Subject: Six-axis robot arm for our machine-builder customers

Hello,

We supply drives and handling units to machine builders, who fit them into their own assembly and screwdriving cells. They now ask us for a six-axis industrial robot arm. We expect to take 3,000 a year, and can pay about €17,000 each without the control cabinet, which is ours.

The arm must carry 25 kg and reach 1,831 mm from the base axis to the wrist centre. Top speeds, from base to flange, are 210, 210, 265, 420, 420 and 720 degrees a second. The last three axes must hold loads of 50, 50 and 30 N m. The base should swing at least 150° each way. Repeatability should be within ±0.05 mm.

Hoses snag in our customers' cells, so we need a clear way of 50 mm for tool lines through the forearm and the tool flange. Eight signal wires and a 6 bar air line should also reach the elbow.

The arm stands on a flat steel plate with four M16 anchors on a 290 mm square. Tools fit a 90 mm pilot, eight M5 threads on a 76 mm circle and a 5 mm pin. It may weigh 280 kg at most, as many cells have light frames. Our cabinet gives 200 to 230 V, three-phase. The cells are dusty and sometimes splashed, so we ask for IP54. ISO 10218-1 applies, and no axis may drop when power is cut.

We assume a works usual in your trade: general machining, grinding, gear hobbing, heat treatment, welding, sheet metal and painting, with outside suppliers for castings, forgings, extrusions, plastics, rubber, electronics and standard drive parts. We understand that you have no bevel-gear generator.

Kind regards,
Purchasing, handling units

---

**What full stretch asks of the shoulder**

The wrist's 50 N m limit puts 25 kg (245 N) 204 mm beyond the wrist centre. I estimate the moving links at 29, 41, 25 and 7 kg from lower arm to hand. With everything level, the load gives 245 N × 1.96 m = 480 N m at the shoulder and the links about 980 N m more: 1,460 N m. The elbow needs about 535 N m.

**Layout**

1. *Link lengths.* The shoulder lies 75 mm ahead of the base axis, the lower arm is 840 mm long, and the forearm is 890 mm long and raised by 215 mm. Reach is 75 + 840 + √(890² + 215²) = 1,831 mm.

2. *One lower arm, on the right.* A fork would need a second arm outside the shoulder motor, which ends 164 mm left of centre. A like arm, 132 mm wide, would reach 296 mm and add a large casting. The single arm lies off centre, so it also takes twist.

3. *No balancer.* One that carries half the shoulder load at a 150 mm crank must push with 730 / 0.15 = 4.9 kN, and needs a cylinder and two pivots. A 2.7 kW motor does nearly the whole job without them, which serves the price.

4. *Wrist motors in the forearm.* Motors behind the elbow would need two long tubular shafts round the hose pipe. Two 60 mm motors under a side cover cost only 3.2 kg × 9.81 × 0.615 m = 19 N m at the elbow. The hand hangs on one side, so hoses pass straight from pipe to flange.

**Six drives from four motor sizes**

5. *J1 to J3* use bought cycloidal reducers with their own main bearings. That of J1 is hollow for the cables.

6. *J4 to J6* need an open middle. Three more bought hollow reducers would strain the price. Instead, spur pairs drive offset pinions, which turn ring gears: that of J4 lies round the bore, those of J5 and J6 beside it. J5 gets 46:2 from one mesh. A cross shaft and crown wheel carry J6 round the bend. Without a generator, we hob or chase cylindrical pinions and mill the wheels to the pinions' envelope.

| Axis | Needs, N m | Continuous / peak, N m | Motor at top speed, rpm |
|---|---|---|---|
| J1 | acceleration | 1,160 / 2,900 | 4,230 |
| J2 | 1,460 | 1,410 / 3,530 | 4,840 |
| J3 | 535 | 595 / 1,490 | 4,420 |
| J4 | 55 | 87 / 218 | 3,460 |
| J5 | 53 | 67 / 166 | 3,880 |
| J6 | 30 | 53 / 131 | 4,920 |

Continuous torque is motor torque × ratio × assumed efficiency; for J2, 12 × 138 × 0.85. Peak is 2.5 times that, but J6's drive must be held to 1.5 times, 79 N m. The motors may run at 5,000 rpm.

7. *Crossed roller bearings* carry J4, J5 and J6, one each. The J5 bearing sits 90 mm to the side, so the 25 kg tilts it with up to 245 × √(0.204² + 0.09²) = 55 N m. On a 100 mm roller circle that gives 2 × 55 / 0.1 = 1.1 kN before gear forces, against a 42 kN rating.

**Weight where it moves, iron where it stands**

8. The base is grey iron and the turret ductile iron. The links beyond are A356 aluminium, because an iron lower arm would add over 100 N m to a shoulder already at its limit. At its narrowest the arm is 135 × 121 mm outside and 111 × 99 mm inside. Taken as an elliptical tube, its section modulus is 118,000 mm³, so the whole shoulder moment gives 12 MPa, and the 3,530 N m peak 30 MPa; twist and fatigue have still to be worked out.

9. Twelve M12 screws on a 136 mm circle hold the J2 reducer. At 60 kN each and friction of 0.12 they grip 12 × 60 × 0.12 × 68 = 5,900 N m, above the 3,530 N m peak.

10. Nine M10 screws hold the elbow. Directly under their heads, 45 kN on 106 mm² would press the aluminium with 420 MPa. A steel ring spreads this to about 100 MPa.

**Cables that twist, hoses that run free**

11. Motor and signal wires rise through the base in two bundles, gripped at the tube's foot. They twist over 570 and 610 mm of loose braid. The harness then loops at shoulder and elbow.

12. The wrist has its own harness, which parts at the elbow. It runs between a 61 mm guide pipe and the 90 mm bore of the J4 spindle, which leaves 14.5 mm for a 10 mm bundle. At the tightest place, between the liner's sleeve and the wire guard, it has 11.8 mm. No motor cable crosses J5 or J6.

13. Eight signal cores and a 6 mm hose end at a bracket on the elbow.

**Stopping safely**

14. Every motor has a spring-applied brake. J1 to J3 also have mild steel stop pins, which bend in a crash and are renewed. The J1 pin meets its block at about 170.5°. At full stretch and speed the 25 kg alone brings it ½ × 25 × (3.67 × 2.035)² = 700 J, or 19 mm of bending at 36 kN. The links' energy must be added before release; the pin may need a bumper.

**Making**

- *Sand casting:* base, turret, elbow housing, J4 carrier, wrist housing. Cores form the rooms; drafted faces and mostly 3 mm of stock are allowed for. Heavy places fed through thin walls need chills.
- *Die casting over sand cores:* lower arm, forearm, wrist body; 3,000 a year can carry the dies.
- *Gears and shafts:* 16MnCr5, turned from bar or forgings, hobbed or milled, case-hardened and ground on their seats. Offset and crown pairs are then lapped and kept together.
- *Turned:* seal and clamp rings, spindle, flange, cable tube, spacers, liner.
- *Laser-cut sheet,* bent where needed: panel, brackets, rear cover.
- *Others:* moulded forearm cover; milled motor plate and stop block; laser-cut wrist lid, plug clamp and grommets; die-cut gaskets; sawn urethane bumpers; an etched battery board.
- *Bought:* motors, J1 to J3 reducers, bearings, seals, connectors, screws.

**Assembly and service**

1. Fit cable tube and stop block to the base, then the turret, built up with its reducer.
2. Screw the J2 and J3 reducers to the lower arm, hang it on the turret and fit the two large motors.
3. Build the J4 bearing, spindle and ring gear into the elbow; add forearm, partition and J4 drive.
4. Hang this upper arm on J3 and fit its motor.
5. Build the wrist as one unit with both motors, and screw it on.
6. Lay the wrist harness and press in the guide pipe, then lay the arm harness.
7. Close panel and covers, grease, and master the encoders.

Each gear chamber has a grease inlet and outlet. Three eye bolts on the turret lift the folded arm.

**Check against the brief**

- *25 kg:* missed for a long hold at full level stretch, where J2 needs an estimated 1,460 N m against 1,410 continuous. Peak torque covers short passes. J2 needs an equally fast motor of about 14 N m, an eighth above the estimated 1,460 / (138 × 0.85) = 12.4, with its peak still held to 3,530 N m at the joint. It may cost weight, price, room in the turret and a fifth motor size.
- *Reach:* met, 1,831 mm.
- *Speeds:* J1 to J5 stay within the motors' 5,000 rpm, J2 by only 3%. Top speed under load is to be tested: at full stretch J2 would need 1,460 × 3.67 / 0.85 = 6.3 kW, 2.3 times its motor's continuous rating, while the winding itself generates 195 V. The new J2 motor must be wound for fewer volts per rpm. J6 meets 720°/s with J5 still. With J5 at 420°/s the adverse way its motor would need 5,840 rpm, so the controller must hold J6 to about 590°/s. Whether that will do in combined moves is a question to the buyer.
- *Wrist loads:* met by estimate, 87, 67 and 53 N m continuous with the assumed efficiencies.
- *Base swing:* met, ±170°.
- *Repeatability:* likely missed, and to be tested. Estimated play is about ±1 arc minute at J4 and J5 and ±2 at J6; 1 arc minute is 0.06 mm at 204 mm, above the 0.05 allowed. The ring and crown gears of J4 to J6 must be shimmed to less play, and the spur pairs that drive them, which have no shims, cut closer; how little they can run with before they heat or wear has to be tested. J1's two spur pairs must be cut closer too: ±0.05 mm of play in each gives (0.05 / (24 × 60) + 0.05 / (85 × 38.4)) × 2,035 = ±0.1 mm at full stretch.
- *Hose way:* met, 57 mm at its narrowest; how full hoses bend at large J5 angles is to be tested.
- *Elbow lines, anchors and tool face:* met: eight cores and a 6 mm hose; four M16 holes on 290 mm; 90 mm pilot, eight M5 on 76 mm and a 5 mm pin hole.
- *Mass:* not shown. The estimated 261 kg is only 7% under the 280 allowed, without J2's larger motor; add that, and weigh the first arm.
- *Supply:* 200 V motors suit the 200 to 230 V, except J2's at top speed.
- *IP54:* to be tested. The base's foot has no seal of its own, so the mounting instructions must call for a 3 mm bead of sealant all round its rim, inside the anchors and the two 6 mm high recesses at the foot's edge. The bead's 7 mm² would fill even a 0.5 mm gap to a width of 14 mm, and the rim is 8 mm wide at its narrowest. Most other joints have O-rings or gaskets and turning shafts lip seals.
- *ISO 10218-1 and holding without power:* to be tested, including brake torque, which the motors' data lacks: J2's must be at least 1,460 / 138 = 10.6 N m.
- *Price:* not costed against the €17,000, as it must be before release. Four motor sizes, no balancer, our own wrist gears and one spur pair used twice serve it.

Weak spots still open:

- Motor peaks are 2.2 to 2.5 times the J1 to J3 reducers' ratings, so their makers must confirm the short-time limits.
- J6's drive, in the buyer's cabinet, must have its current limit set at 1.5 times rated torque, which leaves 79 N m for quick moves. At 2.5 times, one cross-shaft tooth would see 3,490 / (9 × 2 × 0.36) = 540 MPa; the limit brings that to 540 × 1.5 / 2.5 = 320 MPa, at which the teeth's fatigue life is yet to be calculated.
- Lapping has to be set up, and its gears can only be replaced in pairs.
- With J2 near −100° a cable bracket can strike the base's connector box as J1 turns; the controller must bar that corner.

**A weak shoulder motor and slack gears**

The model that follows still has the 12 N m motor at J2 and the play estimated above, and both hold up its release. Its data also still gives the arm 250 kg and J6 its motor's full peak of 131 N m.

design.py (build123d, millimetres) builds the pieces and their assembly, and ends with product, the parts list, where each made piece names the folder of its shop programs. Its other words: bodies: what moves as one, the first standing still; joins: how the copies of a body hold; joints: a tree, each at 0 in the pose drawn; couples: gears, screws, belts and cables; order: each copy with the way it comes from, and how far; show: about six seconds of the product at work; stands: false if it is held, hung or bolted down; mounted: what a wall, door or bench holds; part_of: the larger machine; yearly: how many are made in a year; spec: the ratings, loads, sizes and flows of such a product; drives: what moves each axis; tools: tool points with their payload; harnesses: wires and cables with their ends, holds and runs, cut to length; tolerances: datums, sizes and fits that matter, by piece. Part 1 of 4:

FILE: design.py
"""Six-axis hollow-wrist industrial arm: 25 kg payload, 1831 mm reach."""
import functools
import math
from bisect import bisect
from collections import namedtuple
from itertools import accumulate
from types import SimpleNamespace as Sizes

from build123d import *


# Outlines are corners (x, y, radius), anticlockwise. Turned shapes are [start, (diameter, end), ...] along their joint's axis.
# A face seal is (bore, or the circles that it is laid round; cord; level of the face; side of the groove).
# Levels along J2, J3 and J5 count to the robot's right, and levels along J4 and J6 count forward.
Gear = namedtuple("Gear", "module teeth start end shift helix", defaults=(0, 0))
FaceGear = namedtuple("FaceGear", "pinion teeth offset inner outer top floor play")  # top and floor: under the pinion's axis; play: on each flank
Ring = namedtuple("Ring", "bore outside width cup", defaults=(0,))  # cup: the width of a taper roller bearing's outer ring
Key = namedtuple("Key", "width height length sunk")
Bolts = namedtuple("Bolts", "size length points seat way grip sunk kind", defaults=(0, "ISO4762"))  # way: the side of the seat that the heads are on


def polar(radius, angle, centre=(0, 0)):
    return centre[0] + radius * math.cos(math.radians(angle)), centre[1] + radius * math.sin(math.radians(angle))


def bolt_circle(diameter, count, start=0):
    return [polar(diameter / 2, start + 360 * k / count) for k in range(count)]


def grid(dx, dy, centre=(0, 0)):
    return [(centre[0] + x / 2, centre[1] + y / 2) for x in sorted({-dx, dx}) for y in sorted({-dy, dy})]


def box(x0, x1, y0, y1, radius=0):
    return [(x0, y0, radius), (x1, y0, radius), (x1, y1, radius), (x0, y1, radius)]


def spaced(first, last, count):
    return [first + (last - first) * k / (count - 1) for k in range(count)]


def centres(a, b):
    return a.module * (a.teeth + b.teeth) / 2


# ---- Skeleton and pose
SHOULDER_X, SHOULDER_Z = 75, 425
LOWER_ARM, ELBOW_OFFSET, FOREARM, HAND = 840, 215, 890, 90
Q2, Q3, Q4, Q5 = -29, 50, -18, 37  # each from the link before; 0 is the lower arm upright and the forearm level
DRAFT, LEAD_IN, BACKLASH = 2, 0.5, 0.1
EDGE_BREAK = 0.3  # on cut edges that a hand meets; it isn't drawn
CROWNING = 0.015  # the flanks of the ring gears fall away by this toward both ends, so that a bent pinion does not load their edges
NIP = 0.2  # a bearing stands this far proud, so that its clamp ring or keeper bears on it alone
SHIM, NECK_R = 0.5, 2.5  # shims are picked and lapped at assembly, about this thick; the fillet of each pinion's neck and stop pin's stem
SQUEEZED, GASKET_T = 0.8, 1  # O-rings and gaskets are fitted at this share of their thickness
GASKET_GAP = SQUEEZED * GASKET_T
PLUG, PLUG_PITCH, PLUG_DEPTH = 10, 1, 11  # each gear chamber has an inlet and an outlet, M10 x 1

# ---- Screws, class 12.9 (countersunk 10.9) with threadlocker; by size: pitch, clearance hole, head, counterbore, key
METRIC = {3: (0.5, 3.4, 5.5, 6.5, 2.5), 4: (0.7, 4.5, 7, 8.5, 3), 5: (0.8, 5.5, 8.5, 9.5, 4), 6: (1, 6.6, 10, 11, 5),
          8: (1.25, 9, 13, 14.5, 6), 10: (1.5, 11, 16, 17.5, 8), 12: (1.75, 13.5, 18, 20, 10), 16: (2, 18, 24, 34, 14)}

# ---- Servo motors with brake and encoder; the flange's face is level 0
BIG_MOTOR = Sizes(side=130, flange=12, body=186, cap=36, pilot=110, spigot=5, circle=145, screw=8, screw_length=25, shaft=24, reach=40, end_screw=8, key=Key(8, 7, 25, 4), plug=23, kg=12.5)
J3_MOTOR = Sizes(side=110, flange=12, body=176, cap=36, pilot=95, spigot=5, circle=130, screw=8, screw_length=25, shaft=19, reach=34, end_screw=6, key=Key(6, 6, 20, 3.5), plug=17, kg=7)
J4_MOTOR = Sizes(side=80, flange=8, body=100, cap=26, pilot=70, spigot=3, circle=90, screw=5, screw_length=14, shaft=14, reach=25, end_screw=4, key=Key(5, 5, 16, 3), plug=12, kg=2.9)
WRIST_MOTOR = Sizes(side=60, flange=7, body=122, cap=24, pilot=50, spigot=3, circle=70, screw=4, screw_length=12, shaft=11, reach=20, end_screw=4, key=Key(4, 4, 10, 2.5), plug=12, kg=1.6)
ANGLED_SOCKET = Sizes(high=20, reach=22)  # M23, on the large motors

# ---- Base casting and its panel
FOOTPRINT, FOOT_T, PAD_T, ANCHOR_PITCH = 343, 16, 24, 290  # four M16 anchors on a 290 mm square
BASE_H, BASE_WALL, DECK_UNDER, DECK_TOP = 150, 8, 108, 120
PEDESTAL = [(10, 156, 112), (BASE_H - 4, 146, 128)]  # z, half width, corner radius
BOX_X, BOX_DEPTH, BOX_HALF, BOX_H = -245, 50, 120, 185
ANCHOR_BOLTS = Bolts(16, 50, grid(ANCHOR_PITCH, ANCHOR_PITCH), PAD_T - 2, 1, PAD_T - 2, 3)
PANEL_T, PANEL, PANEL_MOUTH = 4, box(-114, 114, 4, 181, 8), box(24 - BOX_HALF, BOX_HALF - 24, 8, BOX_H - 10, 10)
PANEL_OUT = BOX_X - GASKET_GAP - PANEL_T
PANEL_BOLTS = Bolts(5, 12, grid(210, 150, (0, 92)) + grid(210, 0, (0, 92)), PANEL_OUT, -1, BOX_X - PANEL_OUT)
POWER_AT, SIGNAL_AT, USER_AT, AIR_AT, BATTERY_AT, BOARD_AT = (40, 42), (40, 96), (-38, 44), (-74, 44), (-56, 124), (42, 148)
USER_HOLE, AIR_HOLE, BATTERY_PITCH = 20.4, 14.4, 80
BATTERY = Sizes(side=68, proud=16, sunk=40)  # let into the panel, so that the J2 loop passes over its cap
SOCKET_CUTOUT, SOCKET_PITCH = (82, 35), (103, 32)  # heavy-duty bulkhead housing, size 16B
SOCKET_BOLTS = Bolts(4, 8, grid(*SOCKET_PITCH, POWER_AT) + grid(*SOCKET_PITCH, SIGNAL_AT), PANEL_OUT - 4, -1, 4)
PANEL_WINDOWS = [(POWER_AT, SOCKET_CUTOUT, 3), (SIGNAL_AT, SOCKET_CUTOUT, 3), (BATTERY_AT, (BATTERY.side + 1,) * 2, 8)]  # centre, size and corner
BATTERY_BOLTS = Bolts(4, 8, grid(0, BATTERY_PITCH, BATTERY_AT), PANEL_OUT - 4, -1, 4)
EARTH_BOLTS, FOOT_RELIEF = Bolts(5, 12, [(0, 0)], 0, 1, 0), Sizes(half=70, inner=156, high=6, corner=16)  # the screw takes the cabinet's earth cable
BOND_BOLTS = Bolts(5, 8, [(-6, 150)], BOX_X + 31, -1, 1)  # earths the casting through a ring lug on a bare boss behind the panel
BOARD, BOARD_T, BOARD_HOLES, STANDOFF_H = (64, 34), 1.6, grid(56, 26), 8
BOARD_BOLTS = Bolts(3, 6, BOARD_HOLES, BOARD_T, 1, BOARD_T)

# ---- Hard stops of J1 to J3: a mild steel pin whose stem bends at 36 to 65 kN, before its thick shank marks the socket; it is renewed after a crash
STOP_PIN = Sizes(shank=39.97, stem=28, proud=40, lever=23, boss=76)  # lever: from the stem's root to the nearest edge of what it meets
STOP_SOCKET, PIN_THREAD, BUMPER = (40, 60), 15, Ring(STOP_PIN.stem, 60, 36)  # the socket's diameter and depth; the bumpers are on J2 and J3
PIN_BOLTS = Bolts(8, 100, [(0, 0)], STOP_PIN.proud - 11, 1, STOP_SOCKET[1] + STOP_PIN.proud - 11, 11)
PIN = [-STOP_SOCKET[1], (STOP_PIN.shank, 0), (STOP_PIN.stem, STOP_PIN.proud)], [-STOP_SOCKET[1], (METRIC[PIN_BOLTS.size][1], PIN_BOLTS.seat), (METRIC[PIN_BOLTS.size][3], STOP_PIN.proud)]
STOP_R, STOP_BLOCK, STOP_DOWEL = 164, Sizes(deep=36, foot=96, foot_t=22, post=26, high=40), Ring(0, 20, 40)
STOP_BOLTS = Bolts(12, 35, grid(0, 68), STOP_BLOCK.foot_t - 12, 1, STOP_BLOCK.foot_t - 12, 12)

# ---- J1: cable tube, hollow cycloidal reducer, centre gear
DECK_BORE = [DECK_UNDER - 1, (66, DECK_TOP), (226, BASE_H)]
CABLE_TUBE = [80, (65.92, DECK_TOP), (96, 125), (60, 279)], [80, (59, 88), (54, 279)]
BASE_GROMMET, GROMMET_HOLES, SLIT = Ring(0, 59.08, 8), [((0, -10), 19), ((0, 11), 13.5)], 0.15  # shuts the tube's foot and grips the two bundles
TUBE_GROMMET = Ring(50, 84.08, 8)  # keeps them off the tube's mouth and leaves them free to twist
TUBE_GROOVE = (62.8, 112, 114.8)
TUBE_BOLTS = Bolts(5, 10, bolt_circle(80, 4, 45), 125, 1, 5)
J1_CASE = [130, (225.9, BASE_H), (272, 180), (284, 211)]
J1_CARRIER = [132, (211.9, 216)], [132, (90, 190), (82, 192), (178, 216)]
J1_CASE_BOLTS = Bolts(10, 60, bolt_circle(248, 12, 15), DECK_UNDER + 2, -1, BASE_H - DECK_UNDER - 2, 3)
J1_CARRIER_BOLTS = Bolts(8, 90, bolt_circle(195, 18, 5)[:6] + bolt_circle(195, 18, 5)[9:], 142, -1, 74, 11)
J1_CASE_RING, J1_CARRIER_RING = (229, 2, BASE_H, 1), (206, 1.5, 216, -1)
J1_PINS, J1_SUN, J1_CRANK, J1_WHEEL = 60, Gear(1.5, 50, 190, 208), Gear(1.5, 32, 194, 206), Gear(2, 85, 228, 244)
CENTRE_BEARING, CENTRE_BEARING_Z, J1_SEAL = Ring(70, 90, 10), (180, 251), Ring(60, 80, 8)
CENTRE_GEAR = [179, (70, 190), (78, J1_SUN.end), (70, J1_WHEEL.start), (174, J1_WHEEL.end), (76, 251), (70, 262)], [179, (62, 262)]
CIRCLIP = Ring(82, 93.5, 3)
J1_INPUT = Gear(2, 27, 43, 62)
J1_INPUT_GEAR = [6, (42, J1_INPUT.start), (58, J1_INPUT.end)], [6, (24, 44), (9, 53), (14.5, J1_INPUT.end)]

# ---- Turret casting
TURRET_Z, TURRET_PARTING, TABLE_Z, SEAT_Z, TURRET_R = 213, 274, 285, 288, 148
J1_MOTOR_ANGLE = 145
J1_MOTOR_XY = polar(centres(J1_INPUT, J1_WHEEL), J1_MOTOR_ANGLE)
TURRET_RIM = [(-150, -118, 14), (-56, -153, 24), (200, -153, 8), (226, -116, 20), (226, 124, 45), (60, 156, 50), (-60, 165, 20), (-150, 160, 20), (-196, 55, 25), (-186, -22, 20), (-150, -52, 20)]
UPRIGHT = [(280, -62, 218, 116), (325, -59, 216.5, 110), (370, -56, 214.5, 102), (450, -48, 208, 80), (505, -40, 195, 58), (540, -32, 166, 40), (558, -26, 120, 30)]  # z, rear x, front x, left y
UPRIGHT_OUT, UPRIGHT_IN, J2_MOTOR_S = 85, 56, 58
HOOD_ROOM = [(-80, TABLE_Z + 0.5, 0), (204, TABLE_Z + 0.5, 6), (194, 480, 90), (144, 544, 50), (-80, 544, 0)]
TURRET_BORE = [TURRET_Z, (212, 216), (180, 250), (90, 261), (82, 264), (66, 270), (80, SEAT_Z - TUBE_GROMMET.width), (84, SEAT_Z)]
PINION_POCKET = [-1, (BIG_MOTOR.pilot, 7), (64, 65)]
EYES, EYE_SHANK = [(-134, -42, 0), (172, 105, 0), (208, -101, -90)], 17  # x, y and turn; for a three-legged sling, round the centre of mass
GUSSETS = [(146, -45, 0, 66), (146, 45, 0, 66), (*polar(152, 131), 131, 50)]  # under the table: x, y, way and length
J2_LUG = [(30, -143, 0), (119, -143, 0), (76, -105.8, 3), (62, -112, 3)]  # about the J2 axis, and mirrored behind it

# ---- J2 and J3: cycloidal reducers whose cases turn with the lower arm
ARM_FACE = 155
LUG_S = ARM_FACE - STOP_PIN.lever
J2 = Sizes(face=88, spigot=80, bore=50, carrier=168, hub=150, back=174, case=[92, (200, 130), (238, ARM_FACE), (189.9, 174)], pins=56, shaft=22, sun=Gear(1.5, 17, 114, 130), crank=Gear(1.5, 42, 175, 186),
           case_bolts=Bolts(10, 45, bolt_circle(218, 16), 130, -1, 25), carrier_bolts=Bolts(12, 35, bolt_circle(136, 12), 71, -1, 17, 16), room=[ARM_FACE, (190, 176), (166, 199)],
           case_ring=(195, 2, ARM_FACE, -1), carrier_ring=(96, 2, 88, 1))
J3 = Sizes(face=112, spigot=50, bore=38, carrier=116, hub=104, back=173, case=[115, (138, 135), (166, ARM_FACE), (129.9, 173.5)], pins=50, shaft=16, sun=Gear(1.25, 17, 117, 131), crank=Gear(1.25, 34, 175, 184),
           case_bolts=Bolts(6, 35, bolt_circle(151, 16), 135, -1, 20), carrier_bolts=Bolts(10, 50, [p for k, p in enumerate(bolt_circle(76, 12, 15)) if k % 4], 77, -1, 35), room=[ARM_FACE, (130, 174), (116, 195)],
           case_ring=(134, 2, ARM_FACE, -1), carrier_ring=(96, 2, 112, 1))
J2_INPUT_GEAR = [6, (42, 50), (21, J2.sun.start), (28.5, J2.sun.end)], [6, (24, 44), (9, J2.sun.end)]
J3_INPUT_GEAR = [6, (33, 44), (17.5, J3.sun.start), (23.75, J3.sun.end)], [6, (19, 38), (6.6, J3.sun.end)]
J3_MOTOR_S, STOP_XZ = 55, [polar(152, 120), polar(140, 245, (0, LOWER_ARM))]
PRESSURE_RING = Ring(52, 94, 6)  # spreads the load of the J3 carrier's screw heads over the aluminium
J3_DOWEL, J3_DOWELS, J3_DOWEL_DEPTH = Ring(0, 10, 24), bolt_circle(80, 3, 15)[1:], 16
DIAMOND = Sizes(head=9.98, land=3.5, waist=8)  # the J3 dowels' heads bear only round the axis, so that the spigot alone centres the joint
J3_BORE = [J3_MOTOR_S, (J3_MOTOR.pilot, J3.carrier_bolts.seat + PRESSURE_RING.width), (J3.spigot, J3.face)]

# ---- Lower arm casting; rows are along, forward from, to, left from, to
ARM_PARTING, ARM_WALL = -180, 11
ARM_ROWS = [(-128, -126, 126, -262, -165), (36, -138, 114, -268, -165), (110, -162, 54, -276, -165), (200, -184, -14, -282, -165), (310, -199, -56, -286, -166), (430, -201, -66, -287, -166),
            (550, -190, -54, -286, -166), (660, -160, -20, -282, -165), (750, -126, 32, -276, -165), (808, -102, 74, -268, -165), (928, -89, 89, -262, -165)]
ARM_ROWS = [(*row, (5, 2.7), ARM_PARTING) for row in ARM_ROWS]
ARM_ROOM = [(-100, -108, 108, -250), (36, -125, 98, -256), (110, -149, 36, -264), (200, -172, -30, -271), (310, -187, -68, -275), (430, -189, -78, -276), (550, -178, -66, -275), (660, -147, -34, -271), (750, -113, 17, -264), (808, -88, 57, -255), (902, -72, 72, -248)]
ARM_ROOM = [(*row, -166 - ARM_WALL, (5, 2.45), -192) for row in ARM_ROOM]
CORE_HOLES, CORE_HOLE_D, CORE_CAP, CORE_CAP_S = [(-108, 225), (-95, 655)], 46, Ring(0, 52, 7), 167
ARM_PADS, ARM_PAD_S, ARM_PAD_PITCH = [(-208, 300, 185), (-166, 672, 162)], 218, 72  # x, z and the way each conduit pad faces
ARM_DIMPLES = [(0, 70, 256), (LOWER_ARM, 62, 256)]  # z, diameter, floor
ARM_OUTLETS, OUTLET_S = [(0, 130, 258.75), (LOWER_ARM, 91, 101.25)], 187  # z, radius and angle of each hub's grease outlet
ARM_BOSSES, ARM_BOSS_S = [(-138, 620), (-156, 565), (-172, 397), (-170, 337)], 158  # M6, for the user's lines

# ---- Elbow housing casting; x runs along the forearm, z toward the J4 axis
BARREL_REAR, BARREL_FRONT, BARREL_R, BARREL_NOSE_R = 126, 278, 128, 103
CHEEK_OUT, CHEEK_IN, CHEEK_THIN, GUARD_Y, SHELF_Z, PAD_Z = 98, 53, 84, 42, 74, 354
CHEEK = [(-88, -100, 80), (62, -116, 110), (300, 44, 45), (296, 112, 15), (262, 150, 0), (129, 150, 0), (127, SHELF_Z, 0), (-80, SHELF_Z, 10)]
CHEEK_ROOM = [(-74, -87, 68), (58, -102, 98), (176, -24, 0), (200, -60, 0), (330, -60, 0), (330, 70, 0), (150, 70, 6), (140, 62, 6), (-68, 62, 6)]
CHEEK_POCKET = [(230, 8, 6), (286, 46, 10), (286, 69, 6), (230, 69, 6)]
CABLE_PORT, CABLE_PORT_D = (253, 47), 38
CHEEK_SEATS = [box(-58, 58, -58, 58, 10), box(72, 152, -35, 9, 10), box(180, 234, 26, 58, 9)]  # the J3 motor, the user bracket and a tie post
GUARD_WINDOW, REAR_WINDOW = box(-44, 18, -50, 40, 12), box(-44, 18, -36, 46, 12)
CABLE_WAY, WAY_GROMMET = (147, 0, 89), Ring(10.5, 28, 10)  # the wrist's wires enter the barrel here
J3_LUG = [(100, -11.7, 5), (156, -36.6, 5), (156, 36.6, 5), (100, 11.7, 5)]
CHEEK_BOSSES, CHEEK_BOSS_S = [box(134, 172, 63, 83, 9), box(73, 91, 45, 63, 8), box(88, 110, 21, 43, 10)], 106
CHEEK_HOLES, GUARD_HOLES = [(162, 73), (99, 32), (144, 73), (82, 54)], [(30, 20), (-76, 20)]  # M5, for the user's lines; the guard's are y and z on its back
BLANKING_BOLTS = Bolts(5, 6, [(0, 0)], 0, 1, 0)  # keep spare threads clean
INDEX_PADS = [(262, 105), (336, 80)]  # for mastering J4, on the barrel's nose and on the forearm: far end and height
J4_SLANT, J4_PINION_X, J4_BEARING_X, LUG_U = 25, 202, 239, 146
LUG = [(-69, -78, 14), (69, -78, 14), (69, 92, 14), (42, 124, 14), (-69, 124, 20)]
CARRIER_CROWN, CARRIER_RIM, CARRIER_TOP = [(-54, -66, 6), (54, -66, 6), (54, 48, 6), (27, 80, 6), (-54, 80, 12)], 176, 218
MOTOR_POCKET = box(-41, 41, -72, 41, 7)
BARREL_BORE = [BARREL_REAR, (232, 170), (206, J4_BEARING_X + NIP), (180.04, 264), (166, BARREL_FRONT)]
SHELF_RIBS, RIB_Z, THROUGH_TAP = (-45, 5, 55), SHELF_Z + 4, 18.5
PAD_HOLES, SHELF_HOLES = grid(44, 50, (168, 0)), [point for x in SHELF_RIBS for point in grid(0, 60, (x, -32))]  # M6, for the user's equipment

# ---- J4: spur pair, offset pinion and ring gear on a hollow spindle
J4_BEARING, J4_SEAL, J4_REAR_SEAL = Ring(120, 180, 25), Ring(140, 160, 10), Ring(95, 115, 10)
J4_PINION = Gear(2.5, 6, 69, 95, 0.65, -45)
J4_RING = FaceGear(J4_PINION, 67, -34, 80, 98, 9.7, 15, 0.016)
J4_INPUT, J4_WHEEL, J4_MOTOR_U = Gear(1.25, 21, 4, 26), Gear(1.25, 93, 132, 144), 158
J4_SHAFT_XY, J4_MOTOR_XY = (0, -J4_RING.offset), (0, -J4_RING.offset - centres(J4_INPUT, J4_WHEEL))
J4_INPUT_GEAR = [J4_INPUT.start, (28.75, J4_INPUT.end), (22, 38)], [J4_INPUT.start, (14, 27), (4.5, 38)]
SHAFT_BEARING, SHAFT_BEARING_U = Ring(30, 47, 12, 9), (LUG_U, 188)  # back to back, with their cups on the carrier's shoulder
J4_NUT, J4_NUT_PITCH, END_CAP = Ring(25, 38, 7), 1.5, Ring(0, SHAFT_BEARING.outside, 7)
J4_SHAFT = [J4_PINION.end - 2 * LEAD_IN, (18, 114), (28, 122), (34, J4_WHEEL.start), (118.75, J4_WHEEL.end), (36, SHAFT_BEARING_U[0]), (SHAFT_BEARING.bore, 198.5), (J4_NUT.bore, 208.5)]
J4_SHIM = Ring(120, 150, SHIM)  # under the ring gear: sets its depth of mesh
J4_RELIEF = (22.7, J4_SHAFT[-2][1], 201)  # a thread's relief: diameter, start, end
CARRIER_BORE = [LUG_U, (SHAFT_BEARING.outside, SHAFT_BEARING_U[0] + SHAFT_BEARING.width), (42, SHAFT_BEARING_U[1]), (SHAFT_BEARING.outside, CARRIER_TOP)]
WHEEL_RECESS, INPUT_WAY, RECESS_U = 122, 34, 130
CARRIER_SEAL = ([(*J4_SHAFT_XY, WHEEL_RECESS / 2 + 2), (*J4_MOTOR_XY, INPUT_WAY / 2 + 3)], 2, LUG_U, 1)
CARRIER_BOLTS = Bolts(6, 35, [(x, y) for a, y in ((57, -64), (57, -16), (42, 102)) for x in (-a, a)], LUG_U + 25, 1, 25)
CARRIER_NOTCH = box(-7, 36, -7, 7, 6.5)
CARRIER_DOWELS = [(-56, -40), (0, 110)]
SPINDLE_STEP, SPINDLE_END, SPINDLE_BORE, SPINDLE_PILOT, SPINDLE_FLARE = 241.5, 307, 90, 138, (1.5, 5)
SPINDLE = [159, (95, SPINDLE_STEP), (120, 264), (140, 303), (SPINDLE_PILOT - 0.06, SPINDLE_END)], [159, (SPINDLE_BORE, SPINDLE_END)]
J4_RING_GEAR = [-39, (119.9, J4_PINION_X - J4_BEARING_X + SHIM), (150, -23.5), (196, -J4_RING.top)], [-39, (95.04, -19.5), (124, -15.2), (160, -J4_RING.top)]
J4_GEAR_SEAT = J4_PINION_X - J4_RING_GEAR[1][1][1]
J4_GEAR_BOLTS = Bolts(6, 30, bolt_circle(108, 8), J4_GEAR_SEAT, -1, SPINDLE_STEP - J4_GEAR_SEAT)
FOREARM_BOLTS = Bolts(6, 100, bolt_circle(108, 8, 22.5), J4_GEAR_SEAT, -1, SPINDLE_END - J4_GEAR_SEAT)
J4_CLAMP = [226.5, (205.6, J4_BEARING_X)], [226.5, (168, J4_BEARING_X)]
J4_CLAMP_BOLTS = Bolts(5, 20, bolt_circle(192, 16, 11.25), 232, -1, 7 + NIP, 5.5)
NOSE_RING = [274, (165.88, BARREL_FRONT), (200, 302)], [274, (146, 291), (160, 302)]
NOSE_BOLTS, NOSE_SEAL = Bolts(5, 25, bolt_circle(183, 8, 22.5), 294, 1, 16, 9), (170, 2, BARREL_FRONT, -1)
PARTITION = [158, (144, 164), (231, 170), (205.9, 178)], [158, (115, 169), (99, 171), (194, 178)]
PARTITION_GROOVE = (202.8, 172.5, 175.3)
PARTITION_BOLTS = Bolts(5, 12, bolt_circle(219, 8, 22.5), 164, -1, 6)
WIRE_GUARD, GUARD_R = [[148, (d, PARTITION[0][0])] for d in (144, 88)], 9  # a standing bell mouth, narrower than the spindle's bore: the wrist's wires bend over it, in grease
GUARD_BOLTS = Bolts(4, 16, bolt_circle(130, 3, 90), WIRE_GUARD[0][0], -1, PARTITION[0][0] - WIRE_GUARD[0][0], kind="ISO10642")
REAR_COVER_T, REAR_COVER_HOLE = 4, 72.3
REAR_COVER = [(62, 112, 0), (44, 139, 5), (-44, 139, 5), (-62, 112, 0), *[(*polar(BARREL_R / math.cos(math.radians(50.3)), 270 + 100.6 * k), BARREL_R - 0.1) for k in (-1, 0, 1)]]
REAR_BOLTS = Bolts(4, 12, bolt_circle(244, 6, 0), BARREL_REAR - GASKET_GAP - REAR_COVER_T, -1, REAR_COVER_T + GASKET_GAP)
LINER_BOLTS = Bolts(4, 10, bolt_circle(87, 4, 45), REAR_BOLTS.seat - 6, -1, 6)
LINER = [LINER_BOLTS.seat, (100, REAR_BOLTS.seat), (72, 134), (64.4, 200)], [LINER_BOLTS.seat, (57, 120.5), (61.4, 200)]  # its sleeve stands between the wires' bend and the turning pipe
LINER_GROOVE, PIPE_RING = (64.6, 127, 129.6), (60.8, 2)  # a greased O-ring on the pipe shuts the wires' way and the wrist motors' room
GUIDE_PIPE, PIPE_SEAT = ([122, (61, 461), (60.07, 474)], [122, (57, 474)]), [462, (60, 474), (57, 494)]

# ---- Forearm casting; sections are x, half height, right side y
FOREARM_REAR, FOREARM_FRONT, WRIST_JOINT = 304, 688, 700
SIDE_S, TUBE_Y, WEB_Y, BRIDGE_X, SCOOP_X, SIDE_R = 151, 77, -36, 670, 482, 12
COVER_S, COVER_SLANT = 137, 7  # the cover's seat is one plane, which rises toward the wrist, so that both walls carry the bridge: its level there, and its angle
FOREARM_SECTIONS = [(FOREARM_REAR, 76, -78), (350, 77, -118), (560, 80, -SIDE_S), (FOREARM_FRONT, 77, -SIDE_S)]
FOREARM_BORE = [FOREARM_REAR, (SPINDLE_PILOT, SPINDLE_END), (SPINDLE_BORE, FOREARM_REAR + 28)]
FOREARM_SEALS = [(inside, 1.5, SPINDLE_END, 1) for inside in (96, 118)]  # inside and outside the spindle's screws
SCOOP = [(SCOOP_X, 100, 0), (SCOOP_X + 12, 14, 55), (640, 4, 80), (FOREARM_FRONT + 4, WEB_Y - 1, 0), (WRIST_JOINT + 20, WEB_Y - 1, 0), (WRIST_JOINT + 20, 100, 0)]
WRIST_FACE = [(WEB_Y, -75.5, 8), (WEB_Y, 75.5, 8), (-SIDE_S, 71.5, SIDE_R), (-SIDE_S, -71.5, SIDE_R)]  # y, z
MOTOR_ROOM, MOTOR_WAY, MOTOR_FLOOR = box(356, BRIDGE_X - 14, -62, 62, 14), box(-128.5, -56, -63, 63, 8), 46
COVER_RIM = [(-334, -72.5, 22), (-111, -75, 300), (-0.5, -72, 0), (-0.5, 72, 0), (-111, 75, 300), (-334, 72.5, 22)]  # along the seat, from the bridge
COVER_CROWN = [(362, -70.5, 22), (557, -74, 300), (BRIDGE_X - 2.6, -71.4, 0), (BRIDGE_X - 2.6, 71.4, 0), (557, 74, 300), (362, 70.5, 22)]
COVER_WALL, COVER_MOUTH = 2.5, [((x - BRIDGE_X) / math.cos(math.radians(COVER_SLANT)), z, r) for x, z, r in MOTOR_ROOM]
COVER_FILLET = COVER_WALL / 2  # in its inside corners
COVER_BOLTS = Bolts(4, 12, [point for x in spaced(-292, -24, 3) for point in grid(0, 135, (x, 0))], GASKET_GAP + 3, 1, GASKET_GAP + 3)
WEB_BOSSES, WEB_BOSS_S, INDEX_HOLE = grid(0, 76, (640, 0)), 31, (322, 0)  # M5

# ---- Wrist, about the wrist centre
CASE_R, CASE_IN, CASE_OUT, CASE_PARTING, LID_T, LID_BEVEL, EAR_ANGLE = 78, 74.5, 140, 108, 6, 2, 55
LID_RECESS, HAND_RECESS = 176, 182
WRIST_REAR = WRIST_JOINT - FOREARM
WRIST_NECK = [(WRIST_REAR + 10, -57, -SIDE_S + 0.5, 70), (-150, -60, -SIDE_S + 1, 69), (-112, -75, -149, 68), (-20, -79, -145, 73)]  # x, inner y, outer y, half height
WRIST_BEARING, WRIST_SEAL, CROWN_SEAL, J5_BEARING_S, J6_BEARING_X = Ring(80, 120, 16), Ring(90, 110, 7), Ring(65, 80, 8), 82, 52
CASE_BORE = [CASE_IN, (110, J5_BEARING_S), (120, 98 - NIP), (143, CASE_OUT)]
J5_PINION_S, J6_PINION_S = 119.5, 123  # the J6 pinion passes over the J5 ring's teeth
J5_PINION, J6_PINION, CROSS_PINION = Gear(2, 2, 42, 66, 0, -78), Gear(2, 7, 25, 44, 0.2, 38), Gear(2, 15, 43, 55, 0.3)
J5_RING = FaceGear(J5_PINION, 46, -33, 55, 70, 8.1, 11.9, 0.008)
J6_RING = FaceGear(J6_PINION, 38, 20, 36, 46, 7.6, 11.6, 0.026)
CROWN = FaceGear(CROSS_PINION, 47, 0, 45, 54, 14, 17.9, 0.012)
J6_RECESS, CROWN_RECESS = (44, 2 * J6_RING.inner, -J6_RING.floor - 0.2), (69, 2 * CROWN.inner, -CROWN.floor - 0.3)  # inside the teeth: diameters and floor
WRIST_INPUT, WRIST_WHEEL, WHEEL_X, WHEEL_BORE = Gear(1, 17, 34, 45), Gear(1, 41, 0, 10), -168, 17
WRIST_INPUT_GEAR = [4, (20, 24), (14, WRIST_INPUT.start), (19, WRIST_INPUT.end)], [4, (11, 22), (4.5, WRIST_INPUT.end)]
SPUR_WHEEL = [0, (43, WRIST_WHEEL.end), (30, 16)], [0, (WHEEL_BORE, 16)]
SHAFT_YZ = [(-J5_PINION_S, -J5_RING.offset), (-J6_PINION_S, -J6_RING.offset)]
MOTOR_ANGLES = (-4, -22)
MOTOR_YZ = [polar(centres(WRIST_INPUT, WRIST_WHEEL), angle, shaft) for angle, shaft in zip(MOTOR_ANGLES, SHAFT_YZ)]
PINION_NECKS = {J5_PINION: [(14.1, 74), (23.24, 88)], J6_PINION: [(13.4, 62), (22.56, 88)]}  # just under the roots for the cutter's run-out, then as thick as the tips
PINION_BEARING, PINION_BEARING_X = Ring(20, 42, 12), (92, 140)  # angular contact, back to back; shoulder and keeper clamp the outer rings and their spacer, the nut the inner ones
OUTER_SEAT, PINION_KEY, PINION_NUT = 36, Key(5, 5, 14, 3), Ring(15, 25, 6.5)  # the bore of whatever bears on an outer ring, clear of cage and inner ring
PINION_SHANK = [(25.5, PINION_BEARING_X[0]), (PINION_BEARING.bore, 151.5), (WHEEL_BORE, 167.5), (PINION_NUT.bore, 176)]
PINION_RELIEF, CROSS_RELIEF = (13.4, 167.5, 169), (15.4, 129.5, 131)
SPACER_X, KEEPER_X = (x + PINION_BEARING.width for x in PINION_BEARING_X)
PINION_SPACER = [[SPACER_X, (d, PINION_BEARING_X[1] - SHIM)] for d in (27, 20.25)]
CUP_SPACER = [[SPACER_X, (d, PINION_BEARING_X[1])] for d in (41.8, OUTER_SEAT)]
SPUR_ROOM, SPUR_FLOOR = box(-145.5, -76, -46, 56, 22), NIP - KEEPER_X
PINION_WAY = 26
PINION_BORE = [48, (PINION_WAY, PINION_BEARING_X[0]), (PINION_BEARING.outside, -SPUR_FLOOR)]
SHOULDER_SINK = (OUTER_SEAT - PINION_WAY) / 2  # the bearing's shoulder is relieved at 45 degrees, which leaves a wall under the lid's recess
PLATE_SEAL = ([(-123.5, 34, 23.75), (-123.5, -24, 23.75), *[(*yz, 26.75) for yz in MOTOR_YZ[::-1]]], 1.5, WRIST_JOINT, -1)
PLATE_BOLTS = Bolts(4, 20, grid(0, 128, (-108, 0)), FOREARM_FRONT, -1, WRIST_JOINT - FOREARM_FRONT, kind="ISO10642")
KEEPER, KEEPER_T = box(-145, -76.5, -45.5, 55.5, 21.5), 4
KEEPER_HOLES = [(yz, OUTER_SEAT) for yz in SHAFT_YZ] + [(yz, 10) for yz in MOTOR_YZ]  # for the wheels' hubs and the heads of the input gears' screws
KEEPER_BOLTS = Bolts(5, 16, [(-96, 46), (-135, 7), (-107, 6), (-94, -16)], -KEEPER_X - KEEPER_T, -1, KEEPER_T + NIP, kind="ISO10642")
WRIST_BOLTS = Bolts(6, 35, [(-46, z) for z in (-56, 0, 56)], WRIST_JOINT + 12, 1, 24)
BRIDGE_BOLTS = WRIST_BOLTS._replace(points=grid(0, 126, (-140, 0)))  # in the outer corners, in line with the forearm's walls
WRIST_FLANGE, SCALLOP, SCALLOPS = 23, 63, [polar(26, math.copysign(120, z), (y, z)) for y, z in BRIDGE_BOLTS.points]  # their heads sit in scallops of the flange
WRIST_DOWELS = grid(0, 56, (-46, 0))
J5_CLAMP = [98, (142, 102)], [98, (112, 102)]
J5_CLAMP_BOLTS = Bolts(4, 12, bolt_circle(131, 8, 22.5), 102, 1, 4 + NIP, kind="ISO10642")
J5_SLEEVE = [74, (90, J5_BEARING_S)], [74, (80.04, J5_BEARING_S)]
J5_RING_GEAR = [-49, (80, -21.5 + SHIM), (100, -19), (110, -16.9), (140, -J5_RING.top)], [-49, (42, -34), (36, -27.5), (42, -13), (96, -12.2), (110, -J5_RING.top)]
J5_HUB_BOLTS = Bolts(5, 40, bolt_circle(60, 8, 22.5), 101, 1, 31, 6)
J6_HUB_END = 7
CROSS_BEARING, CROSS_BEARING_S = Ring(20, 42, 15, 12), (70.5, 92)  # back to back, with their cups on a shoulder in the J5 ring gear
CROSS_KEY, CROSS_NUT = Key(6, 6, 20, 3.5), Ring(17, 28, 6.4)
J6_RING_GEAR = [-16 + SHIM, (92, -J6_RING.top), (34, J6_HUB_END)], [-16 + SHIM, (CROSS_BEARING.bore, J6_HUB_END)]
CROSS_SHAFT = [CROSS_PINION.start, (35.2, CROSS_PINION.end), (25, CROSS_BEARING_S[0]), (CROSS_BEARING.bore, 129.5), (CROSS_NUT.bore, 138)]
CROSS_SPACER = [[CROSS_BEARING_S[0] + CROSS_BEARING.width, (d, CROSS_BEARING_S[1] - SHIM)] for _, (d, _) in PINION_SPACER]
PINION_KEY_AT, CROSS_KEY_AT = 159.5, 118.5
RING_SHIM = Ring(80, 100, SHIM)  # under the J5 ring gear and the crown wheel: sets their depth of mesh
SHAFT_SHIM = Ring(20, 28, SHIM)  # on a spacer it sets the bearings' preload; under the J6 ring gear, its depth of mesh
LID_BOLTS = Bolts(4, 10, [polar(80, angle) for angle in (-EAR_ANGLE, EAR_ANGLE, 180)], CASE_OUT + 2, 1, 2, 5)
BODY_R, BODY_WAIST_R, BODY_REAR, BODY_FRONT, BODY_S, BODY_LUG = 73, 61, -2, 70, 74, 94
BODY_BORE = [BODY_REAR, (80, 6.5), (68, 11), (110, J6_BEARING_X), (120, BODY_FRONT)]
BODY_POCKET, BODY_BOSS = [42.5, (38, 70), (80, BODY_S)], (29, 67)  # the boss of the grease inlet: x and y
LID_SEAL, SLEEVE_SEAL, RETAINER_SEAL = (147, 1.5, CASE_OUT, -1), (83, 1.5, BODY_S, -1), (123, 1.5, BODY_FRONT + NIP, -1)
CROWN_GROOVE, FLANGE_GROOVE = (77.6, -55.5, -53.5), (77.6, 61, 63)
CROWN_WHEEL = [-57, (80, SHIM - J6_BEARING_X), (92, -25), (108, -CROWN.top), (65, 3)], [-57, (57, 3)]
FLANGE = [57.5, (80, 68), (90, HAND)], [57.5, (57, HAND)]  # tool face: 90 h7 pilot, 57 bore, eight M5 on 76 and one 5 H7 pin hole
FLANGE_BOLTS = Bolts(4, 40, bolt_circle(69, 8, 22.5), 83, 1, 26, 8)
TOOL_BOLTS, TOOL_PIN = Bolts(5, 16, bolt_circle(76, 8), HAND + 8, 1, 8, 40), polar(41, 11.25)
TOOL_SCREWS = TOOL_BOLTS._replace(points=TOOL_BOLTS.points[1::2])
J6_RETAINER = [68, (119.9, BODY_FRONT + NIP), (2 * BODY_R, 82)], [68, (106, 74), (110, 82)]
RETAINER_BOLTS = Bolts(4, 16, bolt_circle(133, 8, 22.5), 77.5, 1, 7.5, 5)

# ---- Harness brackets
SHEET_T, BEND_R = 3, 3
HAT = Sizes(long=92, crown=44, high=40, wide=36, clip_at=-10)
TIE_POST = Sizes(foot=36, high=60, wide=30, holes=[(16, 0), (28, 0)], eye=10, eye_at=44, clip_at=26)
POST_PAD, POST_FACE = (box(-rim, TIE_POST.foot + rim, -TIE_POST.wide / 2 - rim, TIE_POST.wide / 2 + rim, corner) for rim, corner in ((2, 5), (5, 0)))
CLIP = Sizes(bore=19, band=3, wide=15, tab=2.4, reach=19)  # rubber-lined clip DIN 3016, closed on the sleeved bundle
SHOULDER_PAD = Sizes(rear=37, front=91, low=232, high=283, level=154, post=(79, 251), turn=150)  # on the turret, for the post whose clip holds the J2 loop under the shoulder
USER_BRACKET = Sizes(foot=34, reach=196, face=62, wide=70, x=112, z=-30)
INLINE_PLUGS = {"wrist power": ("Deutsch 12", -12, 33.5, 16, 0), "wrist signal": ("M12 12", 21, 15, 15, 7)}  # kind, place, width, height and corner of each pair
PLUG_CLAMP = Sizes(long=82, high=22, wide=12, mouth=10)  # presses both pairs onto the user bracket, this far from where they part
PLUG_BOLTS = Bolts(4, 25, grid(70, 0), PLUG_CLAMP.high, 1, PLUG_CLAMP.high)

# ---- The cell's tool, about its upright spindle
TOOL_OFFSET = (116, -38, 10)
TOOL_ARM = [(-124, -40, 4), (-60, -44, 60), (10, -92, 20), (44, -92, 4), (44, -70, 4), (16, -68, 10), (-52, -22, 80), (-124, -18, 4)]
TOOL_JAWS = [[(80, -62, 2), (108, -68, 2), (104, -30, 12), (84, -18, 4), (76, -40, 6)], [(70, -88, 2), (94, -102, 2), (96, -94, 2), (82, -74, 2)]]


# ---- Shapes and features
def facing(origin, way, across=None):
    """A work plane at origin that looks along way."""
    return Plane(origin=origin, z_dir=way, x_dir=across or ((0, 1, 0) if abs(way[0]) > 0.9 else (1, 0, 0)))


UP, DOWN, LEFT, RIGHT, AHEAD, BACK = (0, 0, 1), (0, 0, -1), (0, 1, 0), (0, -1, 0), (1, 0, 0), (-1, 0, 0)


def octagon(side, corner, radius=0):
    a, b = side / 2, side / 2 - corner
    return [(x, y, radius) for x, y in ((a, -b), (a, b), (b, a), (-b, a), (-a, b), (-a, -b), (-b, -a), (b, -a))]


def outline(corners, inset=0.0):
    """A closed wire through corners (x, y, radius), moved inward by inset."""
    points, bends = [Vector(x, y) for x, y, _ in corners], []
    for k, (point, corner) in enumerate(zip(points, corners)):
        a, b = (point - points[k - 1]).normalized(), (points[(k + 1) % len(points)] - point).normalized()
        turn = math.atan2(a.cross(b).Z, a.dot(b))
        inward = Vector(-a.Y - b.Y, a.X + b.X).normalized()
        tip = point + inward * (inset / math.cos(turn / 2))
        radius = max(corner[2] - inset * math.copysign(1, turn), 0.5) if corner[2] else 0
        run = radius * math.tan(abs(turn) / 2)
        bends.append((tip - a * run, tip + inward * math.copysign(radius / math.cos(turn / 2) - radius, turn), tip + b * run, radius, a))
    edges = []
    for before, bend in zip(bends[-1:] + bends, bends):
        assert (bend[0] - before[2]).dot(bend[4]) > 1e-6, f"the radii overlap near {bend[0]}"
        edges += [Edge.make_line(before[2], bend[0])] + ([Edge.make_three_point_arc(*bend[:3])] if bend[3] else [])
    return Wire(edges)


def lofted(plane, *levels, ruled=True):
    """A solid through levels (height over plane, corners, inset)."""
    return Solid.make_loft([plane.offset(level[0]) * outline(*level[1:]) for level in levels], ruled)


def prism(plane, corners, z0, z1, inset=0.0):
    return Solid.extrude(plane.offset(z0) * Face(outline(corners, inset)), plane.z_dir * (z1 - z0))


def drafted(plane, corners, z0, z1, widest, edge=0.0, inset=0.0, draft=DRAFT):
    """A prism that narrows by the draft to both sides of its widest level; edge rounds its free ends."""
    solid = lofted(plane, *[(z, corners, inset + abs(z - widest) * math.tan(math.radians(draft))) for z in sorted({z0, min(max(widest, z0), z1), z1})])
    rims = [e for e in solid.edges() for z in {z0, z1} - {widest} if all(abs(plane.to_local_coords(e @ t).Z - z) < 1e-4 for t in (0, 1))]
    return solid.fillet(edge, rims) if edge else solid


def revolved(plane, corners):
    """A solid of revolution about the plane's normal, from corners (radius, height, fillet)."""
    return plane * Solid.revolve(Plane.XZ * Face(outline([(*c, 0)[:3] for c in corners])), 360, Axis.Z)


def boss(plane, diameter, z0, z1, edge=2.0):
    """A round boss with draft and a rounded crown."""
    return revolved(plane, [(0, z0), (diameter / 2 + (z1 - z0) * math.tan(math.radians(DRAFT)), z0), (diameter / 2, z1, edge), (0, z1)])


def rod(plane, diameter, z0, z1):
    return Solid.make_cylinder(diameter / 2, z1 - z0, plane.offset(z0))


def rib(x, y0, y1, z0, z1, n, mid, slope, side):
    """The outline across X at x: y0 to y1 wide at height mid, z0 to z1 high. n: 2 an ellipse, 3 full, 6 nearly square; (above, below) if they differ. Both halves lean in from mid by slope, the draft."""
    y, half, edges = (y0 + y1) / 2, (y1 - y0) / 2, []
    for high, power in zip((z1 - mid, z0 - mid), n if isinstance(n, tuple) else (n, n)):
        if abs(high) < 1e-6:
            edges.append(Edge.make_line((x, y1, mid), (x, y0, mid)))
            continue
        lean = min(slope * abs(high), 0.6 * half)
        turns = [k * math.pi / 400 for k in range(401)]
        rise = [abs(math.sin(t)) ** (2 / power) if 0 < k < 400 else 0 for k, t in enumerate(turns)]
        fine = [Vector(x, y + (half - lean * r) * math.copysign(abs(math.cos(t)) ** (2 / power), math.cos(t)), mid + high * r) for t, r in zip(turns, rise)]
        run = [0, *accumulate((b - a).length for a, b in zip(fine, fine[1:]))]
        spots = [(bisect(run, s := run[-1] * k / 12) - 1, s) for k in range(1, 12)]
        points = [fine[0], *(fine[i] + (fine[i + 1] - fine[i]) * ((s - run[i]) / (run[i + 1] - run[i])) for i, s in spots), fine[-1]]
        ways = [Vector(0, -lean, way * high).normalized() * (run[-1] / 12) for way in (1, -1)]
        edges.append(Edge.make_spline(points, ways, parameters=list(range(13)), scale=False))
    return Wire([edges[side < 0], Edge.make_line((x, y0, mid), (x, y1, mid))] if side else edges)


def rounded(s, depth, how):
    """Rows that close the end s over depth: a "dome", a barrel about "y" or "z" (which narrows at its tip, for draft), or "flat" with an edge of that radius."""
    x, y0, y1, z0, z1, n, mid = s
    y, out = (y0 + y1) / 2, []
    for f in (0.12, 0.2, 0.3, 0.4, 0.5, 0.6, 0.7, 0.8, 0.87, 0.93, 0.97, 0.99, 1):
        fy, fz = {"dome": (f, f), "y": (1, f), "z": (f, 1 - (1 - f) ** 4 * 1.3), "flat": (1, 1)}[how]
        edge = abs(depth) * (1 - f) * (how == "flat")
        out.append((x + depth * (1 - math.sqrt(1 - f * f)), y + (y0 - y) * fy + edge, y + (y1 - y) * fy - edge, mid + (z0 - mid) * fz + edge, mid + (z1 - mid) * fz - edge, n, mid))
    return out


def even(rows):
    """Rows at even steps, on curves that pass through the given ones and never overshoot them: a loft through uneven sections bulges."""
    flat = [(*r[:5], *(r[5] if isinstance(r[5], tuple) else (r[5], r[5])), r[6]) for r in rows]
    steps = [math.hypot(b[0] - a[0], max(abs(v - u) for u, v in zip(a[1:5], b[1:5]))) for a, b in zip(flat, flat[1:])]
    rates = [[(v - u) / h for u, v in zip(a, b)] for a, b, h in zip(flat, flat[1:], steps)]
    slopes = [rates[0], *([2 * p * q / (p + q) if p * q > 0 else 0 for p, q in zip(a, b)] for a, b in zip(rates, rates[1:])), rates[-1]]
    out, count = [], min(max(round(sum(steps) / 15), 20), 40)
    for i in range(count):
        s, k = i * sum(steps) / (count - 1), 0
        while k < len(steps) - 1 and s > steps[k]:
            s, k = s - steps[k], k + 1
        t, h = s / steps[k], steps[k]
        r = [(1 + 2 * t) * (1 - t) ** 2 * a + t * (1 - t) ** 2 * h * p + t * t * (3 - 2 * t) * b + t * t * (t - 1) * h * q for a, b, p, q in zip(flat[k], flat[k + 1], slopes[k], slopes[k + 1])]
        out.append((*r[:5], (r[5], r[6]), r[7]))
    return out


def laid(rows, wall, start, end, past):
    rows = [(*r[:5], r[5] if len(r) > 5 else 2.5, r[6] if len(r) > 6 else (r[3] + r[4]) / 2) for r in rows]
    if wall:
        slope = lambda k, i: (rows[min(k + 1, len(rows) - 1)][i] - rows[max(k - 1, 0)][i]) / (rows[min(k + 1, len(rows) - 1)][0] - rows[max(k - 1, 0)][0])
        rows = [(r[0], *(r[i] + wall * math.hypot(1, slope(k, i)) * (1 if i % 2 else -1) for i in range(1, 5)), *r[5:]) for k, r in enumerate(rows)]
    for way, how in ((1, start), (-1, end)):
        first, rest = (rows[0], rows[1:]) if way > 0 else (rows[-1], rows[-2::-1])
        first = (first[0] + way * (wall if how else -past * bool(wall)), *first[1:])
        rows = ((rounded(first, way * max(how[0] - wall, 1), how[1]) if how else [first]) + rest)[::way]
    return even(rows)


def body(rows, wall=0.0, start=None, end=None, side=0, past=1.0, draft=1.5, at=Plane.XY):
    """A smooth solid along X through rows (x, y0, y1, z0, z1, n, mid); n and mid may be left off; mid = z0 (a flat bottom) is for solid bodies with square or dome ends only.
    start, end: (depth, "dome", "y", "z" or "flat") closes that end inside the first or last x, round or with an edge radius, and the next row lies further in than depth; None cuts it square and leaves it open.
    With wall: the room inside, which runs past an open end. side: 1 or -1 gives only what lies above or below mid; a room then reaches 1 past it, so that a half shell is the one less the other. at: where X, Y and Z lie."""
    rows = [(*r[:6], r[6] - side * bool(wall)) for r in laid(rows, wall, start, end, past)]
    near = [(rows[max(k - 1, 0)], rows[min(k + 1, len(rows) - 1)]) for k in range(len(rows))]
    steep = [min(math.hypot(1, max(abs(b[1] - a[1]), abs(b[2] - a[2])) / (b[0] - a[0])), 4) for a, b in near]
    return Solid.make_loft([at * rib(*r, math.tan(math.radians(draft)) * s, side) for r, s in zip(rows, steep)])


def cut(*solids):
    add(list(solids), mode=Mode.SUBTRACT)


def spot(plane, point, level=0, way=1):
    """The plane moved to a point and a level on it; way -1 turns it over."""
    return Plane(plane.from_local_coords((*point, level)), plane.x_dir, plane.z_dir * way)


def contour(steps, inside=False, lead=LEAD_IN):
    """Points (radius, level) along turned steps, with a lead-in on every corner that stands out."""
    way, start, points = -1 if inside else 1, steps[0], []
    radii = [-way * math.inf, *(d / 2 for d, _ in steps[1:]), -way * math.inf]
    for before, r, after, (_, end) in zip(radii, radii[1:], radii[2:], steps[1:]):
        first, last = (way * (r - other) > 1.5 * lead and end - start > 2.5 * lead > 0 for other in (before, after))
        points += [(r - way * lead, start), (r, start + lead)] if first else [(r, start)]
        points += [(r, end - lead), (r - way * lead, end)] if last else [(r, end)]
        start = end
    return points


def half_section(outside, inside=None, lead=LEAD_IN):
    """The sketch that a turned piece is revolved from."""
    bore = contour(inside, True, lead) if inside else [(0, outside[0]), (0, outside[-1][1])]
    return Plane.XZ * Face(Wire.make_polygon(contour(outside, lead=lead) + bore[::-1]))


def bore(plane, steps, lead=0, blind=False):
    """The room of a stepped bore; a blind one starts at its floor."""
    points = contour(steps, True, lead)
    return revolved(plane, [(0, steps[0]), *([(steps[1][0] / 2, steps[0]), *points[2:]] if blind else points), (0, steps[-1][1])])


def hoop(inner, outer, z0, z1, plane=Plane.XY):
    return revolved(plane, box(inner / 2, outer / 2, z0, z1))


def relief(diameter, start, end):
    cut(hoop(diameter, diameter + 4, start, end))


def round_neck(shaft, diameter, level, radius=NECK_R):
    fillet([edge for edge in shaft.edges().filter_by(GeomType.CIRCLE) if math.dist((2 * edge.radius, edge.arc_center.Z), (diameter, level)) < 1e-3], radius)

def seal_line(inside, grow):
    """The inner edge of an O-ring, grown outward: round, or drawn taut about circles (x, y, radius), anticlockwise."""
    if not isinstance(inside, list):
        return Wire([Edge.make_three_point_arc(*[polar(inside / 2 + grow, start + turn) for turn in (0, 90, 180)]) for start in (0, 180)])
    pairs, edges = list(zip(inside, inside[1:] + inside[:1])), []
    normals = [math.degrees(math.atan2(b[1] - a[1], b[0] - a[0]) - math.acos((a[2] - b[2]) / math.dist(a[:2], b[:2]))) for a, b in pairs]
    for (a, b), before, after in zip(pairs, normals[-1:] + normals, normals):
        arc = [polar(a[2] + grow, before + (after - before) % 360 * t, a) for t in (0, 0.5, 1)]
        edges += [Edge.make_three_point_arc(*arc), Edge.make_line(arc[-1], polar(b[2] + grow, after, b))]
    return Wire(edges)


def gland_walls(cord):
    return -0.15 * cord, 1.15 * cord


def o_ring_groove(inside, cord, level, way, plane=Plane.XY):
    """A face groove that squeezes the ring by a fifth; it lies on the side of level that way points to."""
    inner, outer = (seal_line(inside, grow) for grow in gland_walls(cord))
    cut(Solid.extrude(plane.offset(level) * Face(outer, [inner]), plane.z_dir * way * SQUEEZED * cord))


def blind(plane, diameter, depth, drill, run_out):
    """A tapped or reamed hole below the plane, with the drill's run-out and point."""
    point = depth + run_out + drill / 2 * math.tan(math.radians(20))
    return revolved(plane, [(0, -point), (drill / 2, -depth - run_out), (drill / 2, -depth), (diameter / 2, -depth), (diameter / 2, 0), (0, 0)])


def tap(plane, points, size, depth, level=0, way=1):
    pitch = METRIC[size][0]
    cut(*[blind(spot(plane, p, level, way), size, depth, size - pitch, 2 * pitch) for p in points])


def ream(plane, points, size, depth, level=0, way=1):
    cut(*[blind(spot(plane, p, level, way), size, depth, size - 0.2, 1) for p in points])


def tapped(bolts, plane=Plane.XY):
    """The threads that a set of screws goes into."""
    tap(plane, bolts.points, bolts.size, bolts.length - bolts.grip + 1.5 * METRIC[bolts.size][0], bolts.seat - bolts.way * bolts.grip, bolts.way)


def cleared(bolts, plane=Plane.XY):
    """The holes that a set of screws passes, with counterbores or countersinks."""
    hole, wide = METRIC[bolts.size][1] / 2, METRIC[bolts.size][3] / 2
    if bolts.kind == "ISO10642":
        head = [(hole, hole - 1.12 * bolts.size), (1.12 * bolts.size, 0), (0, 0)]
    else:
        head = [(hole, 0), (wide, 0), (wide, bolts.sunk), (0, bolts.sunk)] if bolts.sunk else [(hole, 0), (0, 0)]
    cut(*[revolved(spot(plane, p, bolts.seat, bolts.way), [(0, -bolts.grip), (hole, -bolts.grip), *head]) for p in bolts.points])


def key_shape(key, shaft, middle):
    """A parallel key where it lies in a shaft along z, on the +x side."""
    return prism(Plane.YZ, box(-key.width / 2, key.width / 2, middle - key.length / 2, middle + key.length / 2, key.width / 2 - 0.01), shaft / 2 - key.sunk, shaft / 2 - key.sunk + key.height)


def keyway_depth(key, shaft):
    return shaft / 2 - key.sunk + key.height + 0.3


def keyway(key, shaft, z0, z1):
    cut(prism(Plane.XY, box(0, keyway_depth(key, shaft), -key.width / 2, key.width / 2), z0, z1))


def folded(points, width):
    """A bent strip whose right-hand face follows points (x, z) through square bends."""
    near, far, path = [], [], [Vector(p) for p in points]
    for k, point in enumerate(path):
        ways = [(b - a).normalized() for a, b in zip(path, path[1:])][max(k - 1, 0):k + 1]
        turn, other = ways[0].cross(ways[-1]).Z, point + sum((Vector(-w.Y, w.X) for w in ways), Vector()) * SHEET_T
        near.append((point.X, point.Y, abs(turn) * BEND_R + SHEET_T * (turn > 0)))
        far.append((other.X, other.Y, abs(turn) * BEND_R + SHEET_T * (turn < 0)))
    return prism(Plane.XZ, near + far[::-1], -width / 2, width / 2)


# ---- Gear teeth: 20 degree involutes
def pitch_radius(gear):
    return gear.module * gear.teeth / 2 / math.cos(math.radians(gear.helix))


def tip_radius(gear):
    return pitch_radius(gear) + gear.module * (1 + gear.shift)


def twist(gear):
    """Radians a millimetre along a helical gear."""
    return math.tan(math.radians(gear.helix)) / pitch_radius(gear)


def half_tooth(gear, radius):
    """Half the angle that a tooth fills at a radius, in radians."""
    slope = math.tan(math.radians(20))
    across = math.atan(slope / math.cos(math.radians(gear.helix)))
    here = math.acos(min(pitch_radius(gear) * math.cos(across) / radius, 1))
    return (math.pi / 2 + 2 * gear.shift * slope) / gear.teeth - BACKLASH / 4 / pitch_radius(gear) + math.tan(across) - across - math.tan(here) + here


def toothed(gear, beyond=0.0):
    """A gear's cross-section, with a tooth on +x; beyond carries the flanks on past the tips."""
    tip, step = tip_radius(gear) + beyond, 360 / gear.teeth
    root = tip_radius(gear) - 2.25 * gear.module
    flank = [(r, math.degrees(half_tooth(gear, r))) for r in spaced(root, tip, 7)]
    edges = []
    for at in (k * step for k in range(gear.teeth)):
        rising, falling = [polar(r, at - a) for r, a in flank], [polar(r, at + a) for r, a in flank[::-1]]
        edges += [Edge.make_spline([Vector(p) for p in rising]), Edge.make_three_point_arc(rising[-1], polar(tip, at), falling[0]), Edge.make_spline([Vector(p) for p in falling]),
                  Edge.make_three_point_arc(falling[-1], polar(root, at + step / 2), polar(root, at + step - flank[0][1]))]
    return Wire(edges)


def spur_teeth(gear):
    waste = Face(Wire.make_circle(tip_radius(gear) + 2), [toothed(gear, 0.15 * gear.module)])
    extrude(Plane.XY.offset(gear.start) * waste, gear.end - gear.start, UP, mode=Mode.SUBTRACT)


def helical_teeth(gear):
    start = Pos(0, 0, gear.start) * Rot(0, 0, math.degrees(twist(gear) * gear.start)) * Face(toothed(gear))
    add(Solid.extrude_linear_with_rotation(start, (0, 0, gear.start), (0, 0, gear.end - gear.start), math.degrees(twist(gear) * (gear.end - gear.start))))
    tip = tip_radius(gear)
    cut(*[revolved(spot(Plane.XY, (0, 0), z, way), [(tip - LEAD_IN - 1, -1), (tip + 1, -1), (tip + 1, LEAD_IN + 1)]) for z, way in ((gear.start, 1), (gear.end, -1))])


@functools.cache
def face_gap(wheel):
    """One gap of a face gear, as its pinion sweeps it with a little more tip: levels, each with points along both flanks. The pinion lies along +x at level 0."""
    pinion, tip, levels = wheel.pinion, tip_radius(wheel.pinion) + 0.25, []
    for depth in spaced(wheel.top - 0.2, tip - 0.72, 7):
        flanks = [], []
        for r in spaced(wheel.inner - 0.5, wheel.outer + 0.5, 9):
            swept, play = [], wheel.play + CROWNING * ((2 * r - wheel.inner - wheel.outer) / (wheel.outer - wheel.inner)) ** 2
            for across in (math.sqrt(tip**2 - depth**2) * k / 60 for k in range(-60, 61)):
                angle = math.asin((wheel.offset + across) / r)
                turned = math.atan2(across, depth) - twist(pinion) * r * math.cos(angle)
                swept += [angle - (turned + way * half_tooth(pinion, math.hypot(across, depth))) * pinion.teeth / wheel.teeth for way in (-1, 1)]
            flanks[0].append(polar(r, math.degrees(min(swept) - play / r)))
            flanks[1].append(polar(r, math.degrees(max(swept) + play / r)))
        levels.append((-depth, *flanks))
    return levels + [(-wheel.floor, *levels[-1][1:])]


def face_teeth(wheel):
    wires = []
    for z, *flanks in face_gap(wheel):
        a, b = ([Vector(*p, z) for p in flank] for flank in flanks)
        wires.append(Wire([Edge.make_spline(a), Edge.make_line(a[-1], b[-1]), Edge.make_spline(b[::-1]), Edge.make_line(b[0], a[0])]))
    gap = Solid.make_loft(wires, True)
    cut(*[Rot(0, 0, 360 * k / wheel.teeth) * gap for k in range(wheel.teeth)])


def meshed(driver, driven, toward, turned=0):
    """The turn of a gear that lies toward an angle from its driver, so that a gap meets a tooth."""
    return toward + 180 + (180 + (toward - turned) * driver.teeth) / driven.teeth


# ---- Work planes, each in the coordinates of its link
SIDE, FRONT, O = Plane.XZ, Plane.YZ, (0, 0)
J2_AXIS, J3_AXIS, J4_AXIS = spot(SIDE, (SHOULDER_X, SHOULDER_Z)), spot(SIDE, (0, LOWER_ARM)), spot(FRONT, (0, ELBOW_OFFSET))
J4_DRIVE = facing((J4_PINION_X, 0, ELBOW_OFFSET), (0, *polar(1, -J4_SLANT)), BACK)
J1_SEAT = facing((*J1_MOTOR_XY, SEAT_Z), DOWN, (*polar(1, J1_MOTOR_ANGLE - 90), 0))
J2_SEAT = facing((SHOULDER_X, -J2_MOTOR_S, SHOULDER_Z), RIGHT, DOWN)
J3_SEAT = spot(SIDE, O, J3_MOTOR_S)
